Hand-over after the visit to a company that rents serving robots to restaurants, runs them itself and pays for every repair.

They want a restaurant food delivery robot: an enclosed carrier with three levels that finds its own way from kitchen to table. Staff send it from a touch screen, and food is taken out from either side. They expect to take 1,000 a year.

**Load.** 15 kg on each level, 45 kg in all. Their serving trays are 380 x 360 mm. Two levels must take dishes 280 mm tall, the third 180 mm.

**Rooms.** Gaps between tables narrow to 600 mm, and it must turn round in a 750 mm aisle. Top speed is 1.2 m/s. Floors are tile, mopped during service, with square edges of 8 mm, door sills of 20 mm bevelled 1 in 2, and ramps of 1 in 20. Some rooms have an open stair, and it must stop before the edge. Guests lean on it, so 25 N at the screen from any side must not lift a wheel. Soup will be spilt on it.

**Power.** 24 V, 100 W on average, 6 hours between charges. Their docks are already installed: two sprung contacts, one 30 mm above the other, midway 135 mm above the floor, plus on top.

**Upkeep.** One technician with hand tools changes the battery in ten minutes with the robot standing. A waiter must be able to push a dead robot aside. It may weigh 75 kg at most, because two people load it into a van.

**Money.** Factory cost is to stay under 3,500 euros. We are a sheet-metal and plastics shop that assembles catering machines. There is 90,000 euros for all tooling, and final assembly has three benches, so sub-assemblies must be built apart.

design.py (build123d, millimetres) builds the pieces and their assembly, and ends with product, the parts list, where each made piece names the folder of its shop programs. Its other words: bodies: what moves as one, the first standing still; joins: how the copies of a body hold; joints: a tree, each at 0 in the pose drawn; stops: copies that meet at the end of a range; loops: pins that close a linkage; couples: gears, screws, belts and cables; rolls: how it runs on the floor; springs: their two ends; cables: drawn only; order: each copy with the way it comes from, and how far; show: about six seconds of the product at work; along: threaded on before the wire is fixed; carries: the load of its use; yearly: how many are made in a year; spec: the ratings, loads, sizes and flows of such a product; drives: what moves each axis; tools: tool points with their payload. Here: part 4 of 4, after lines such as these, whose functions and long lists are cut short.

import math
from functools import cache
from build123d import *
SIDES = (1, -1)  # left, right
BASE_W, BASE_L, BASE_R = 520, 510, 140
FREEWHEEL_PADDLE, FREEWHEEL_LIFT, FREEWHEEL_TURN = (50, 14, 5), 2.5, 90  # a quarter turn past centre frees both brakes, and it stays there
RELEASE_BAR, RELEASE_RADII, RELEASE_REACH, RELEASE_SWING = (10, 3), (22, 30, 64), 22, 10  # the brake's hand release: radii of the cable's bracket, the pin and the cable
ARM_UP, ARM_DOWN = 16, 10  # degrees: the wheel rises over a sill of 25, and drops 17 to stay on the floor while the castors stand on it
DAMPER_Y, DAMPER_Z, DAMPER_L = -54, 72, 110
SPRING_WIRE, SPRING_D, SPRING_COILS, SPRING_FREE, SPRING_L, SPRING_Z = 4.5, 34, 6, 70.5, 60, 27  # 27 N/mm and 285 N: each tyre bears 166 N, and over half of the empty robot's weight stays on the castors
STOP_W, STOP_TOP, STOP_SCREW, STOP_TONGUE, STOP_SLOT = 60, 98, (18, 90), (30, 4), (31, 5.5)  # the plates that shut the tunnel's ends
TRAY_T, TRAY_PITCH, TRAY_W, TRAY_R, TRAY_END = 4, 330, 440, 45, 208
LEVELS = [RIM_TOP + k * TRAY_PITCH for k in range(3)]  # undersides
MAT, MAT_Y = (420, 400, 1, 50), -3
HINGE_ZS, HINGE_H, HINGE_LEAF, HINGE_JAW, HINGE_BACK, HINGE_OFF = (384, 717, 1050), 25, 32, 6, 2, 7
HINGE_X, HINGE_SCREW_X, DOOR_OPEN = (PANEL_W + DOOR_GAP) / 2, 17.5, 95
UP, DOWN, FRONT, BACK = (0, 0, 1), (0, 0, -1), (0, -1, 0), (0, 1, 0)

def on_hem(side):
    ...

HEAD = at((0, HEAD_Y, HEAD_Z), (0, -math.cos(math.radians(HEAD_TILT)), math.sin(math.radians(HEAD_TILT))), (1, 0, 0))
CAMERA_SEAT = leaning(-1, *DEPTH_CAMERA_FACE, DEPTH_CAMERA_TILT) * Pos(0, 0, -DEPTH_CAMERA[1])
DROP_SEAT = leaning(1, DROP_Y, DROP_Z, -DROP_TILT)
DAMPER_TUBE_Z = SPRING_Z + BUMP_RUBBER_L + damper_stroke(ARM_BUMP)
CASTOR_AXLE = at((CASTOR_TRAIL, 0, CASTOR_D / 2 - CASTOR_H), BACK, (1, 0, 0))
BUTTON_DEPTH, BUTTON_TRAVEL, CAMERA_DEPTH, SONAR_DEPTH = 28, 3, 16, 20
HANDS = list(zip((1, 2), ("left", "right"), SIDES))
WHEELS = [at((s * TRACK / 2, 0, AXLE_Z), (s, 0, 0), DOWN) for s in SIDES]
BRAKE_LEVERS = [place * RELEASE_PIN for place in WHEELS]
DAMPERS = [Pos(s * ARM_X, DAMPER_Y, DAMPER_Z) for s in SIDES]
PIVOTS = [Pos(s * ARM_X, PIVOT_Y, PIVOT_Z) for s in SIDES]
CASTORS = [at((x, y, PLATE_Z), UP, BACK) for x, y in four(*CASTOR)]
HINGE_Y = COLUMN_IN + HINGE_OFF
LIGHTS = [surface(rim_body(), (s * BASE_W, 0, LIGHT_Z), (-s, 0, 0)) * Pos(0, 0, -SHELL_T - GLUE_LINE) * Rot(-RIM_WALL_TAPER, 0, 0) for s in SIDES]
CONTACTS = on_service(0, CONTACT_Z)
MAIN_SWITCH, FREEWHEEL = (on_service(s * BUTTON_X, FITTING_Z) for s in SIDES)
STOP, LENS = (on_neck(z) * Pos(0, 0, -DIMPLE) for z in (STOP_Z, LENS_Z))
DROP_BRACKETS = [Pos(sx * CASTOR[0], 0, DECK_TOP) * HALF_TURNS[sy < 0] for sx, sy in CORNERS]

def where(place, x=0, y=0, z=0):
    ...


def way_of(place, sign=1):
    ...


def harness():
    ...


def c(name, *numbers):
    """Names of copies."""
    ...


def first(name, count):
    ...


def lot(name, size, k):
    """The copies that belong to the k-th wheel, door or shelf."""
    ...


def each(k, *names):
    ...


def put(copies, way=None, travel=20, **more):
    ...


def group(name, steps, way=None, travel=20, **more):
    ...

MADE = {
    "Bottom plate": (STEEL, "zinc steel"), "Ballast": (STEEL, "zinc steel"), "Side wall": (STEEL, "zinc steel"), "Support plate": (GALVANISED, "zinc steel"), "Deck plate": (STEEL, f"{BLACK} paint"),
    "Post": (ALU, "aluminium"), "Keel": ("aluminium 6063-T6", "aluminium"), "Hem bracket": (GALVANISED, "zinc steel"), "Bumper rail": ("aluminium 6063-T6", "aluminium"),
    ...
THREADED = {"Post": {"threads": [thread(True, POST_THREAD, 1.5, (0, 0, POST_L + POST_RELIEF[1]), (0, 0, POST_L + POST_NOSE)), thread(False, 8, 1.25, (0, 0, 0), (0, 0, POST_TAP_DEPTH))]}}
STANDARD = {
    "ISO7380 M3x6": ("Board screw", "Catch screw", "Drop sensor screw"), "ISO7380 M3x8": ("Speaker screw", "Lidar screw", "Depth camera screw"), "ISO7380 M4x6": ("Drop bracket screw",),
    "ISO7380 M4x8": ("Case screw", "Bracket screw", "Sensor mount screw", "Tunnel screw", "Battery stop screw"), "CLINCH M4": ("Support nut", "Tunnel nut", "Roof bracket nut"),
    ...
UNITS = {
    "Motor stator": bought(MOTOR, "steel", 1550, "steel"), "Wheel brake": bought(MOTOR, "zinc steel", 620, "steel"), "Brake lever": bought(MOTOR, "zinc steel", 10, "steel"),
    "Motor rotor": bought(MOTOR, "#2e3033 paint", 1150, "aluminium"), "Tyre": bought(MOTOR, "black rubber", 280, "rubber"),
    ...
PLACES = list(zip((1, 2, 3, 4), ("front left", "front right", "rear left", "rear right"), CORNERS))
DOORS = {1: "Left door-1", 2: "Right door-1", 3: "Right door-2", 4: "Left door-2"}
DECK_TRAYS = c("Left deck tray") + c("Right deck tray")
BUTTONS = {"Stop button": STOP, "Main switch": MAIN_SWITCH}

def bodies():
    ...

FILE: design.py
def joints():
    def joint(name, kind, base, point, axis, **more):
        return {"name": name, "type": kind, "on": base, "moves": name, "at": list(point), "axis": list(axis), **more}

    found = [joint("freewheel lever", "hinge", "frame", where(FREEWHEEL), way_of(FREEWHEEL), range=[0, FREEWHEEL_TURN], holds_by=c("Freewheel control") + c("Freewheel lever"))]
    for k, hand, s in HANDS:
        found += [joint(f"{hand} arm", "hinge", "frame", where(PIVOTS[k - 1]), (1, 0, 0), range=[-ARM_DOWN, ARM_UP]),
                  joint(f"{hand} wheel", "hinge", f"{hand} arm", where(WHEELS[k - 1]), (1, 0, 0)),
                  joint(f"{hand} brake lever", "hinge", f"{hand} arm", where(BRAKE_LEVERS[k - 1]), way_of(BRAKE_LEVERS[k - 1], -1), range=[0, RELEASE_SWING]),
                  joint(f"{hand} damper", "hinge", "frame", where(DAMPERS[k - 1], z=DAMPER_L), (1, 0, 0)),
                  joint(f"{hand} damper rod", "slide", f"{hand} damper", where(DAMPERS[k - 1], z=DAMPER_TUBE_Z), UP)]
    for k, place, (sx, sy) in PLACES:
        found.append(joint(f"{place} castor", "hinge", "frame", where(CASTORS[k - 1]), UP))
        found += [joint(f"{place} castor wheel {n}", "hinge", f"{place} castor", where(CASTORS[k - 1] * CASTOR_AXLE), (1, 0, 0)) for n in (1, 2)]
        found.append(joint(f"{place} door", "hinge", "frame", (sx * HINGE_X, sy * HINGE_Y, HINGE_ZS[1]), (0, 0, sx * sy), range=[0, DOOR_OPEN], holds_by="hand"))  # free when open; shut, its two magnets hold it
    return found + [joint(name.lower(), "slide", "frame", where(seat), way_of(seat, -1), range=[0, BUTTON_TRAVEL], holds_by=c(name) + c(name + " cap")) for name, seat in BUTTONS.items()]


def joins():
    found = [["Camera window-1", "Top cover-1", "glue"], ["Column cap-1", "Rear column-1", "glue"], ["Face glass-1", "Head front-1", "glue"], ["Touch screen-1", "Face glass-1", "glue"],
             ["Microphone array-1", "Head back-1", "glue"], ["Bumper switch strip-1", "Bumper rail-1", "glue"]]
    found += [[mat, tray, "rests"] for mat, tray in zip(c("Tray mat", 1, 1, 2, 3), DECK_TRAYS + first("Shelf", 2))]
    found += [[strike, DOORS[k], "glue"] for k in DOORS for strike in c("Door strike", k, k + 4)]
    found += [[insert, host, "press"] for name, count, host in (("Support nut", 10, "Support plate-1"), ("Tunnel nut", 4, "Battery tunnel-1"), ("Dowel pin", 8, "Bottom plate-1"))
              for insert in first(name, count)]
    found += [[*each(k, "Post seal", "Post"), "press"] for k, _, _ in PLACES] + [["Lidar seal-1", "Lidar-1", "press"]]  # the rings are stretched on
    found += [[insert, f"Roof bracket-{k}", "press"] for k, _, _ in PLACES for insert in lot("Roof bracket nut", 2, k)]
    for k, _, _ in HANDS:
        found += [[bush, f"Swing arm-{k}", "press"] for bush in lot("Pivot bush", 2, k)] + [[*each(k, "Battery pad", "Battery stop"), "glue"]]
        found += [[f"{name}-{k}", host, "glue"] for name, host in (("Light diffuser", "Deck rim-1"), ("Skirt tab", "Rear skirt-1"), ("Antenna", "Head back-1"), ("Deck coupler", "Deck plate-1"))]
    return found


def corner_steps(k, hand, s):
    """A wheel, its arm and its damper, built on the bench and offered up from below."""
    out, inside = (s, 0, 0), (-s, 0, 0)
    damper = [put(each(k, "Damper body", "Damper rod", "Bump rubber")), put(each(k, "Suspension spring"), DOWN, 100), put(each(k, "Spring seat"), FRONT, 40)]
    corner = [put(each(k, "Swing arm")), put(c("Pivot bush", 2 * k - 1), (1, 0, 0)), put(c("Pivot bush", 2 * k), (-1, 0, 0)), *group(f"{hand} coil-over", damper, UP, 45),
              put(each(k, "Damper pin"), inside, 45), put(each(k, "Pin clip"), FRONT), put(each(k, "Damper clevis"), UP, 30), put(each(k + 2, "Damper pin"), inside, 45),
              put(each(k + 2, "Pin clip"), FRONT), put(each(k, "Motor stator", "Wheel brake", "Brake lever", "Motor rotor", "Tyre"), out, 60),
              put(each(k, "Axle cap"), DOWN), put(lot("Cap screw", 4, k), DOWN)]
    return [*group(f"{hand} drive", corner, DOWN, 180), put(each(k, "Pivot screw"), inside, 60), put(each(k, "Pivot nut"), out), put(lot("Clevis screw", 2, k), UP),
            put(each(k, "Lead clip"), out), put(each(k, "Lead clip screw"), out)]


def base_steps():
    steps = [put(c("Bottom plate")), put(c("Ballast"), DOWN), put(first("Ballast screw", 4), UP), put(first("Dowel pin", 8), UP), put(c("Plate grommet"), UP), put(first("Pivot fork", 2), DOWN), put(first("Fork screw", 8), UP),
             put(first("Side wall", 2), UP), put(first("Wall screw", 8), DOWN), put(first("Post", 4), UP), put(first("Post screw", 4), DOWN, 25)]
    for hand in HANDS:
        steps += corner_steps(*hand)
    steps += [put(each(k, "Castor stem", "Castor hood") + lot("Castor wheel", 2, k), DOWN, 25) for k, _, _ in PLACES]
    camera = [put(c("Camera bracket")), put(c("Depth camera"), way_of(CAMERA_SEAT)), put(first("Depth camera screw", 2), way_of(CAMERA_SEAT, -1))]
    lidar = [put(c("Lidar plate")), put(c("Lidar"), UP), put(first("Lidar screw", 4), DOWN), put(c("Lidar seal"), UP, 45)]
    support = [put(c("Support plate")), put(first("Support nut", 4), DOWN), put(first("Support nut", 10)[4:], UP), put(first("Cover standoff", 4), UP),
               *group("lidar", lidar, DOWN, 50), *group("depth camera", camera, DOWN), put(first("Sensor mount screw", 6), DOWN)]
    tunnel = [put(c("Battery tunnel")), put(lot("Tunnel nut", 2, 1), BACK, 8), put(lot("Tunnel nut", 2, 2), FRONT, 8)]
    return steps + [
        put(first("Castor nut", 4), UP), put(first("Hem bracket", 2), DOWN, 90), put(first("Bracket screw", 4), DOWN),
        *group("bumper", [put(c("Bumper rail")), put(c("Bumper switch strip"), UP)], DOWN, 90), put(first("Rail screw", 6), UP), put(first("Speaker", 2), UP), put(first("Speaker screw", 8), UP, 40),
        *group("battery tunnel", tunnel, UP, 120), put(first("Tunnel screw", 4), UP, 90), *battery_stop_steps(1, FRONT),
        put(c("Motor driver") + c("Navigation computer") + c("Fuse box") + c("Contactor") + c("Sense fuse"), UP), put(first("Case screw", 14), UP, 55),
        put(first("Service jamb", 2), UP), put(first("Jamb screw", 4), UP), put(first("Board standoff", 4), UP), put(c("Power board"), UP), put(first("Board screw", 4), UP),
        *group("sensor deck", support, UP, 110), put(first("Support screw", 6), UP), put(first("Post seal", 4), UP, 60),
        *group("top cover", [put(c("Top cover")), put(c("Camera window"), FRONT)], UP, 90), put(first("Cover washer", 4), UP), put(first("Cover screw", 4), UP)]


def battery_stop_steps(k, out):
    stop = [put(c("Battery stop", k)), put(c("Battery pad", k), [-v for v in out])]
    return [*group(f"battery stop {k}", stop, path=[[0, 0, STOP_TONGUE[1] + 0.5], [60 * v for v in out]]), put(lot("Battery stop screw", 2, k), out)]


def service_steps():
    """Skirt, battery and service panel go on last, when the leads are plugged in, and come off the standing robot."""
    rear, ahead = way_of(CONTACTS), way_of(CONTACTS, -1)
    skirt = [put(c("Rear skirt")), *[put(c("Skirt tab", k), way_of(on_hem(s), -1)) for k, _, s in HANDS]]
    panel = [put(c("Service panel")), put(first("Contact sleeve", 4), rear), put(first("Charging contact", 2), rear), put(first("Contact screw", 4), rear),
             put(first("Contact washer", 4), ahead), put(first("Ring terminal", 2), ahead), put(first("Contact nut", 4), ahead),
             put(c("Main switch") + c("Main switch cap"), rear, 35), put(c("Freewheel control") + c("Freewheel lever"), rear, 35),
             put(first("Ultrasonic sensor", 2), rear, 35), put(first("Skirt panel nut", 4), ahead, 35)]
    return [*group("rear skirt", skirt, BACK, 280), put(c("Front skirt"), FRONT, 280), *[put(c("Skirt screw", k), way_of(on_hem(s))) for k, _, s in HANDS],
            put(c("Battery"), BACK, 260), *battery_stop_steps(2, BACK), *group("service panel", panel, rear, 40), put(first("Service screw", 4), rear)]


def body_steps():
    deck = [put(c("Deck plate")), put(c("Keel") + first("Deck standoff", 4), UP), put(first("Keel screw", 8) + first("Standoff screw", 4), DOWN), put(c("Front column") + c("Rear column"), UP, 30),
            put(first("Column screw", 4), DOWN), put(c("Keel bolt", 1, 2), FRONT, 45), put(c("Keel bolt", 3, 4), BACK, 45), put(first("Column grommet", 2) + c("Door lead grommet"), BACK),
            *[put(c("Deck coupler", k) + lot("Coupler contact", 2, k), UP) for k, _, _ in HANDS]]
    for k, bracket in enumerate(DROP_BRACKETS, 1):
        sensor = [put(c("Drop bracket", k)), *[put(copies, way_of(bracket * DROP_SEAT)) for copies in (c("Drop sensor", k), lot("Drop sensor screw", 2, k))]]
        deck += [*group(f"drop sensor {k}", sensor, UP), put(lot("Drop bracket screw", 2, k), UP)]
    rim = [put(c("Deck rim"))]
    for k, _, _ in HANDS:
        rim += [put(copies, way_of(LIGHTS[k - 1], -1)) for copies in (c("Light diffuser", k), c("Light board", k), lot("Light screw", 2, k))]
    neck = [put(c("Neck")), put(c("Wide-angle camera"), way_of(LENS), 25), put(c("Neck panel nut", 2), path=[[14.5 * v for v in way_of(LENS, -1)], [0, 0, 220]]),
            put(c("Stop button") + c("Stop button cap"), way_of(STOP), 35), put(c("Neck panel nut"), path=[[27 * v for v in way_of(STOP, -1)], [0, 0, 160]])]
    return [*group("deck", deck, UP), put(first("Post nut", 4), UP), *group("rim", rim, UP, 750), put(c("Column cap"), UP), *group("neck", neck, UP), put(first("Neck screw", 2), UP, 240)]


def head_steps():
    """The head's back is lowered into the neck before the cabinet is built. Its leads are plugged in from the front, and then the face shuts it."""
    ahead, behind = way_of(HEAD), way_of(HEAD, -1)
    face = [put(c("Head front")), put(c("Face glass"), ahead), put(c("Touch screen"), behind)]
    head = [put(c("Head bracket")), put(c("Head back"), ahead), put(first("Head mounting screw", 4), ahead, 45),
            put(c("Microphone array") + c("Interface computer") + first("Antenna", 2), ahead, 45), put(first("Interface screw", 4), ahead, 45)]
    return [*group("head", head, UP, 280), put(first("Head bracket screw", 4), BACK), *group("face", face, ahead, 30), put(first("Head screw", 4), behind, 40)]


def cabinet_steps():
    steps = []
    for k, name, inside, path in ((1, "Front panel", BACK, [[0, 30, 0], [400, 0, 0]]), (2, "Rear panel", FRONT, [[0, 0, 750]])):
        panel = [put(c(name))]
        for n in (2 * k - 1, 2 * k):
            panel += group(f"roof bracket {n}", [put(c("Roof bracket", n)), put(c("Roof bracket nut", 2 * n - 1), DOWN, 8), put(c("Roof bracket nut", 2 * n), inside, 8)], inside)
        panel.append(put(lot("Roof bracket screw", 2, k), [-v for v in inside]))
        steps += [*group(name.lower(), panel, path=path), put([s for n in range(3) for s in lot("Panel screw", 2, 2 * n + k)], inside),
                  put(c("Shelf bracket", k, k + 2), inside), put(lot("Shelf bracket screw", 2, k) + lot("Shelf bracket screw", 2, k + 2), inside, 60)]
    for k, catch in ((1, "Door switch catch"), (2, "Door catch")):
        shelf = [put(c("Shelf", k)), put(first(catch, 4), DOWN), put(lot("Catch screw", 8, k), DOWN)]
        steps += [*group(f"shelf {k}", shelf, path=[[0, 0, 15], [480, 0, 0]]), put(lot("Shelf screw", 4, k), UP), put(c("Tray mat", k + 1), path=[[0, 0, 5], [460, 0, 0]])]
    steps += [put([half], (s, 0, 0), 270) for half, s in zip(DECK_TRAYS, SIDES)]  # the way that they come out for service
    return steps + [put(first("Deck tray screw", 8), UP), put(c("Tray mat"), path=[[0, 0, 5], [460, 0, 0]])]


def door_steps():
    steps = []
    for k, place, (sx, sy) in PLACES:
        steps += [put(each(n, "Hinge fixed leaf", "Hinge moving leaf"), (sx, 0, 0), 40) for n in range(3 * k - 2, 3 * k + 1)]
        door = [put([DOORS[k]]), put(c("Door handle", k), (sx, 0, 0)), put(lot("Handle screw", 2, k), (-sx, 0, 0)), put(c("Door strike", k, k + 4), (-sx, 0, 0))]
        steps += [put(lot("Hinge screw", 3, k + 4), (0, -sy, 0)), *group(f"{place} door", door, (sx, 0, 0), 110),
                  put(lot("Hinge screw", 3, k), path=[[0, -sy * 100, 0], [sx * 62, 0, 0], [0, 0, 800]])]
    return steps + [put(c("Roof"), path=[[0, 0, 16], [0, 450, 0]]), put(first("Roof screw", 4), UP, 12)]


product = {
    "name": "Restaurant delivery robot",
    "yearly": 1000,
    "pieces": {**{name: {"folder": name.lower().replace(" ", "_"), "material": material, "finish": finish, **THREADED.get(name, {})} for name, (material, finish) in MADE.items()},
               **{name: {"bought": size} for size, names in STANDARD.items() for name in names}, **UNITS},
    "bodies": bodies(),
    "joins": joins(),
    "joints": joints(),
    "loops": [{"between": [f"{hand} damper rod", f"{hand} arm"], "at": where(DAMPERS[k - 1]), "axis": [1, 0, 0]} for k, hand, _ in HANDS],
    "couples": [{"follows": f"{hand} brake lever", "drive": "freewheel lever", "ratio": RELEASE_SWING / FREEWHEEL_TURN, "cable": True} for _, hand, _ in HANDS],
    "springs": [{"copy": f"Suspension spring-{k}", "from": [f"{hand} damper rod", where(DAMPERS[k - 1], z=SPRING_Z)], "to": [f"{hand} damper", where(DAMPERS[k - 1], z=SPRING_Z + SPRING_L)]}
                for k, hand, _ in HANDS],
    "stops": [*[{"joint": f"{hand} arm", "at": angle, "between": each(k, "Damper body", other)} for k, hand, _ in HANDS for angle, other in ((ARM_UP, "Bump rubber"), (-ARM_DOWN, "Damper rod"))],
              *[{"joint": f"{place} door", "at": 0, "between": each(k, "Door strike", "Door switch catch")} for k, place, _ in PLACES],
              *[{"joint": f"{place} door", "at": DOOR_OPEN, "between": each(3 * k, "Hinge moving leaf", "Hinge fixed leaf")} for k, place, _ in PLACES]],
    "drives": [{"joint": f"{hand} wheel", "by": each(k, "Motor stator", "Motor rotor"), "rated": 7, "peak": 18, "speed": 834, "brake": True} for k, hand, _ in HANDS],
    # It cruises at 0.6 to 0.8 m/s, which is also its limit when laden on a wet floor and in every room that isn't marked as free of open stairs, and gathers speed at 0.5 m/s2; sills and ramps are taken at 0.3 m/s.
    "rolls": {"along": [0, -1, 0], "wheels": [[f"{hand} wheel", f"Tyre-{k}"] for k, hand, _ in HANDS]
              + [[f"{place} castor wheel {n}", wheel] for k, place, _ in PLACES for n, wheel in enumerate(lot("Castor wheel", 2, k), 1)]},
    "tools": [{"on": mat, "at": [0, 0, z + TRAY_T + MAT[2]], "payload_kg": 15} for mat, z in zip(first("Tray mat", 3), LEVELS)],
    "carries": [{"on": tray, "newtons": 150} for tray in (DECK_TRAYS, c("Shelf", 1), c("Shelf", 2))],
    # Rails. 24 V drives: battery, 40 A fuse, 50 A DC contactor and driver, in 6 mm2; 8 A rated and 20 A peak a motor, in 1.3 mm2 through each axle with the brake, Hall and encoder cores.
    # 24 V board: 20 A fuse, 2.5 mm2. Its 5 A fuse and the main switch feed the converters, the driver's logic and both NC contacts of the stop button (yellow lead, four cores).
    # Stop: contact A feeds the contactor's coil (0.13 A) and the precharge. The driver's enable and both brakes (0.4 A each) are fed by contact B, through a switch that A holds on.
    # So either contact drops enable and brakes at once, without the controller, which reads both and the driver's supply. That sense and precharge core has a 1 A fuse beside the contactor.
    # The brakes hold whenever they have no power. The freewheel lever pulls both open by cable, with or without a battery; its switch lies in channel A, so the robot can't drive meanwhile.
    # Doors: the reed switches of the four lower catches lie in series on one input; with a door open or the lead broken the controller doesn't drive off, or stops.
    # 12 V, 3 A: navigation computer. 12 V, 2 A: head (interface computer and screen) and both light boards. 5 V, 1 A: ultrasonic and drop sensors; 3.3 V: controller, inertial unit.
    # Charge: the two contacts, 15 A fuse and an ideal diode that keeps them dead. On a bump, a drop or a broken lead of either sensor the controller stops the driver over CAN and drops the brakes.
    # From the navigation computer: USB to lidar and depth camera, a serial link to the power board, its amplifier to the speakers, and Ethernet (blue lead) to the head.
    # From the interface computer: USB to wide-angle camera, microphones and touch, and coax to both antennas.
    # Leads end in keyed plugs. The end that is fed through a post, a slit grommet or the neck has a JST GH or PH plug, 7.5 at most across its corners; the Ethernet's too (GH, four ways).
    "cables": harness(),
    "order": base_steps() + body_steps() + head_steps() + cabinet_steps() + door_steps() + service_steps(),
    "show": [{"move": {"front left door": 90, "rear left door": 90}, "seconds": 1}, {"move": {"front left door": 0, "rear left door": 0}, "seconds": 1}, {"light": True, "seconds": 0.5},
             {"move": {"roll": 900}, "seconds": 2.5}, {"move": {"front right door": 90, "rear right door": 90}, "seconds": 1}],
    "spec": {"size": [BASE_W, 572, 1270], "grams": 73000,
             "volts": 24, "watts": 100, "run_hours": 6},
}
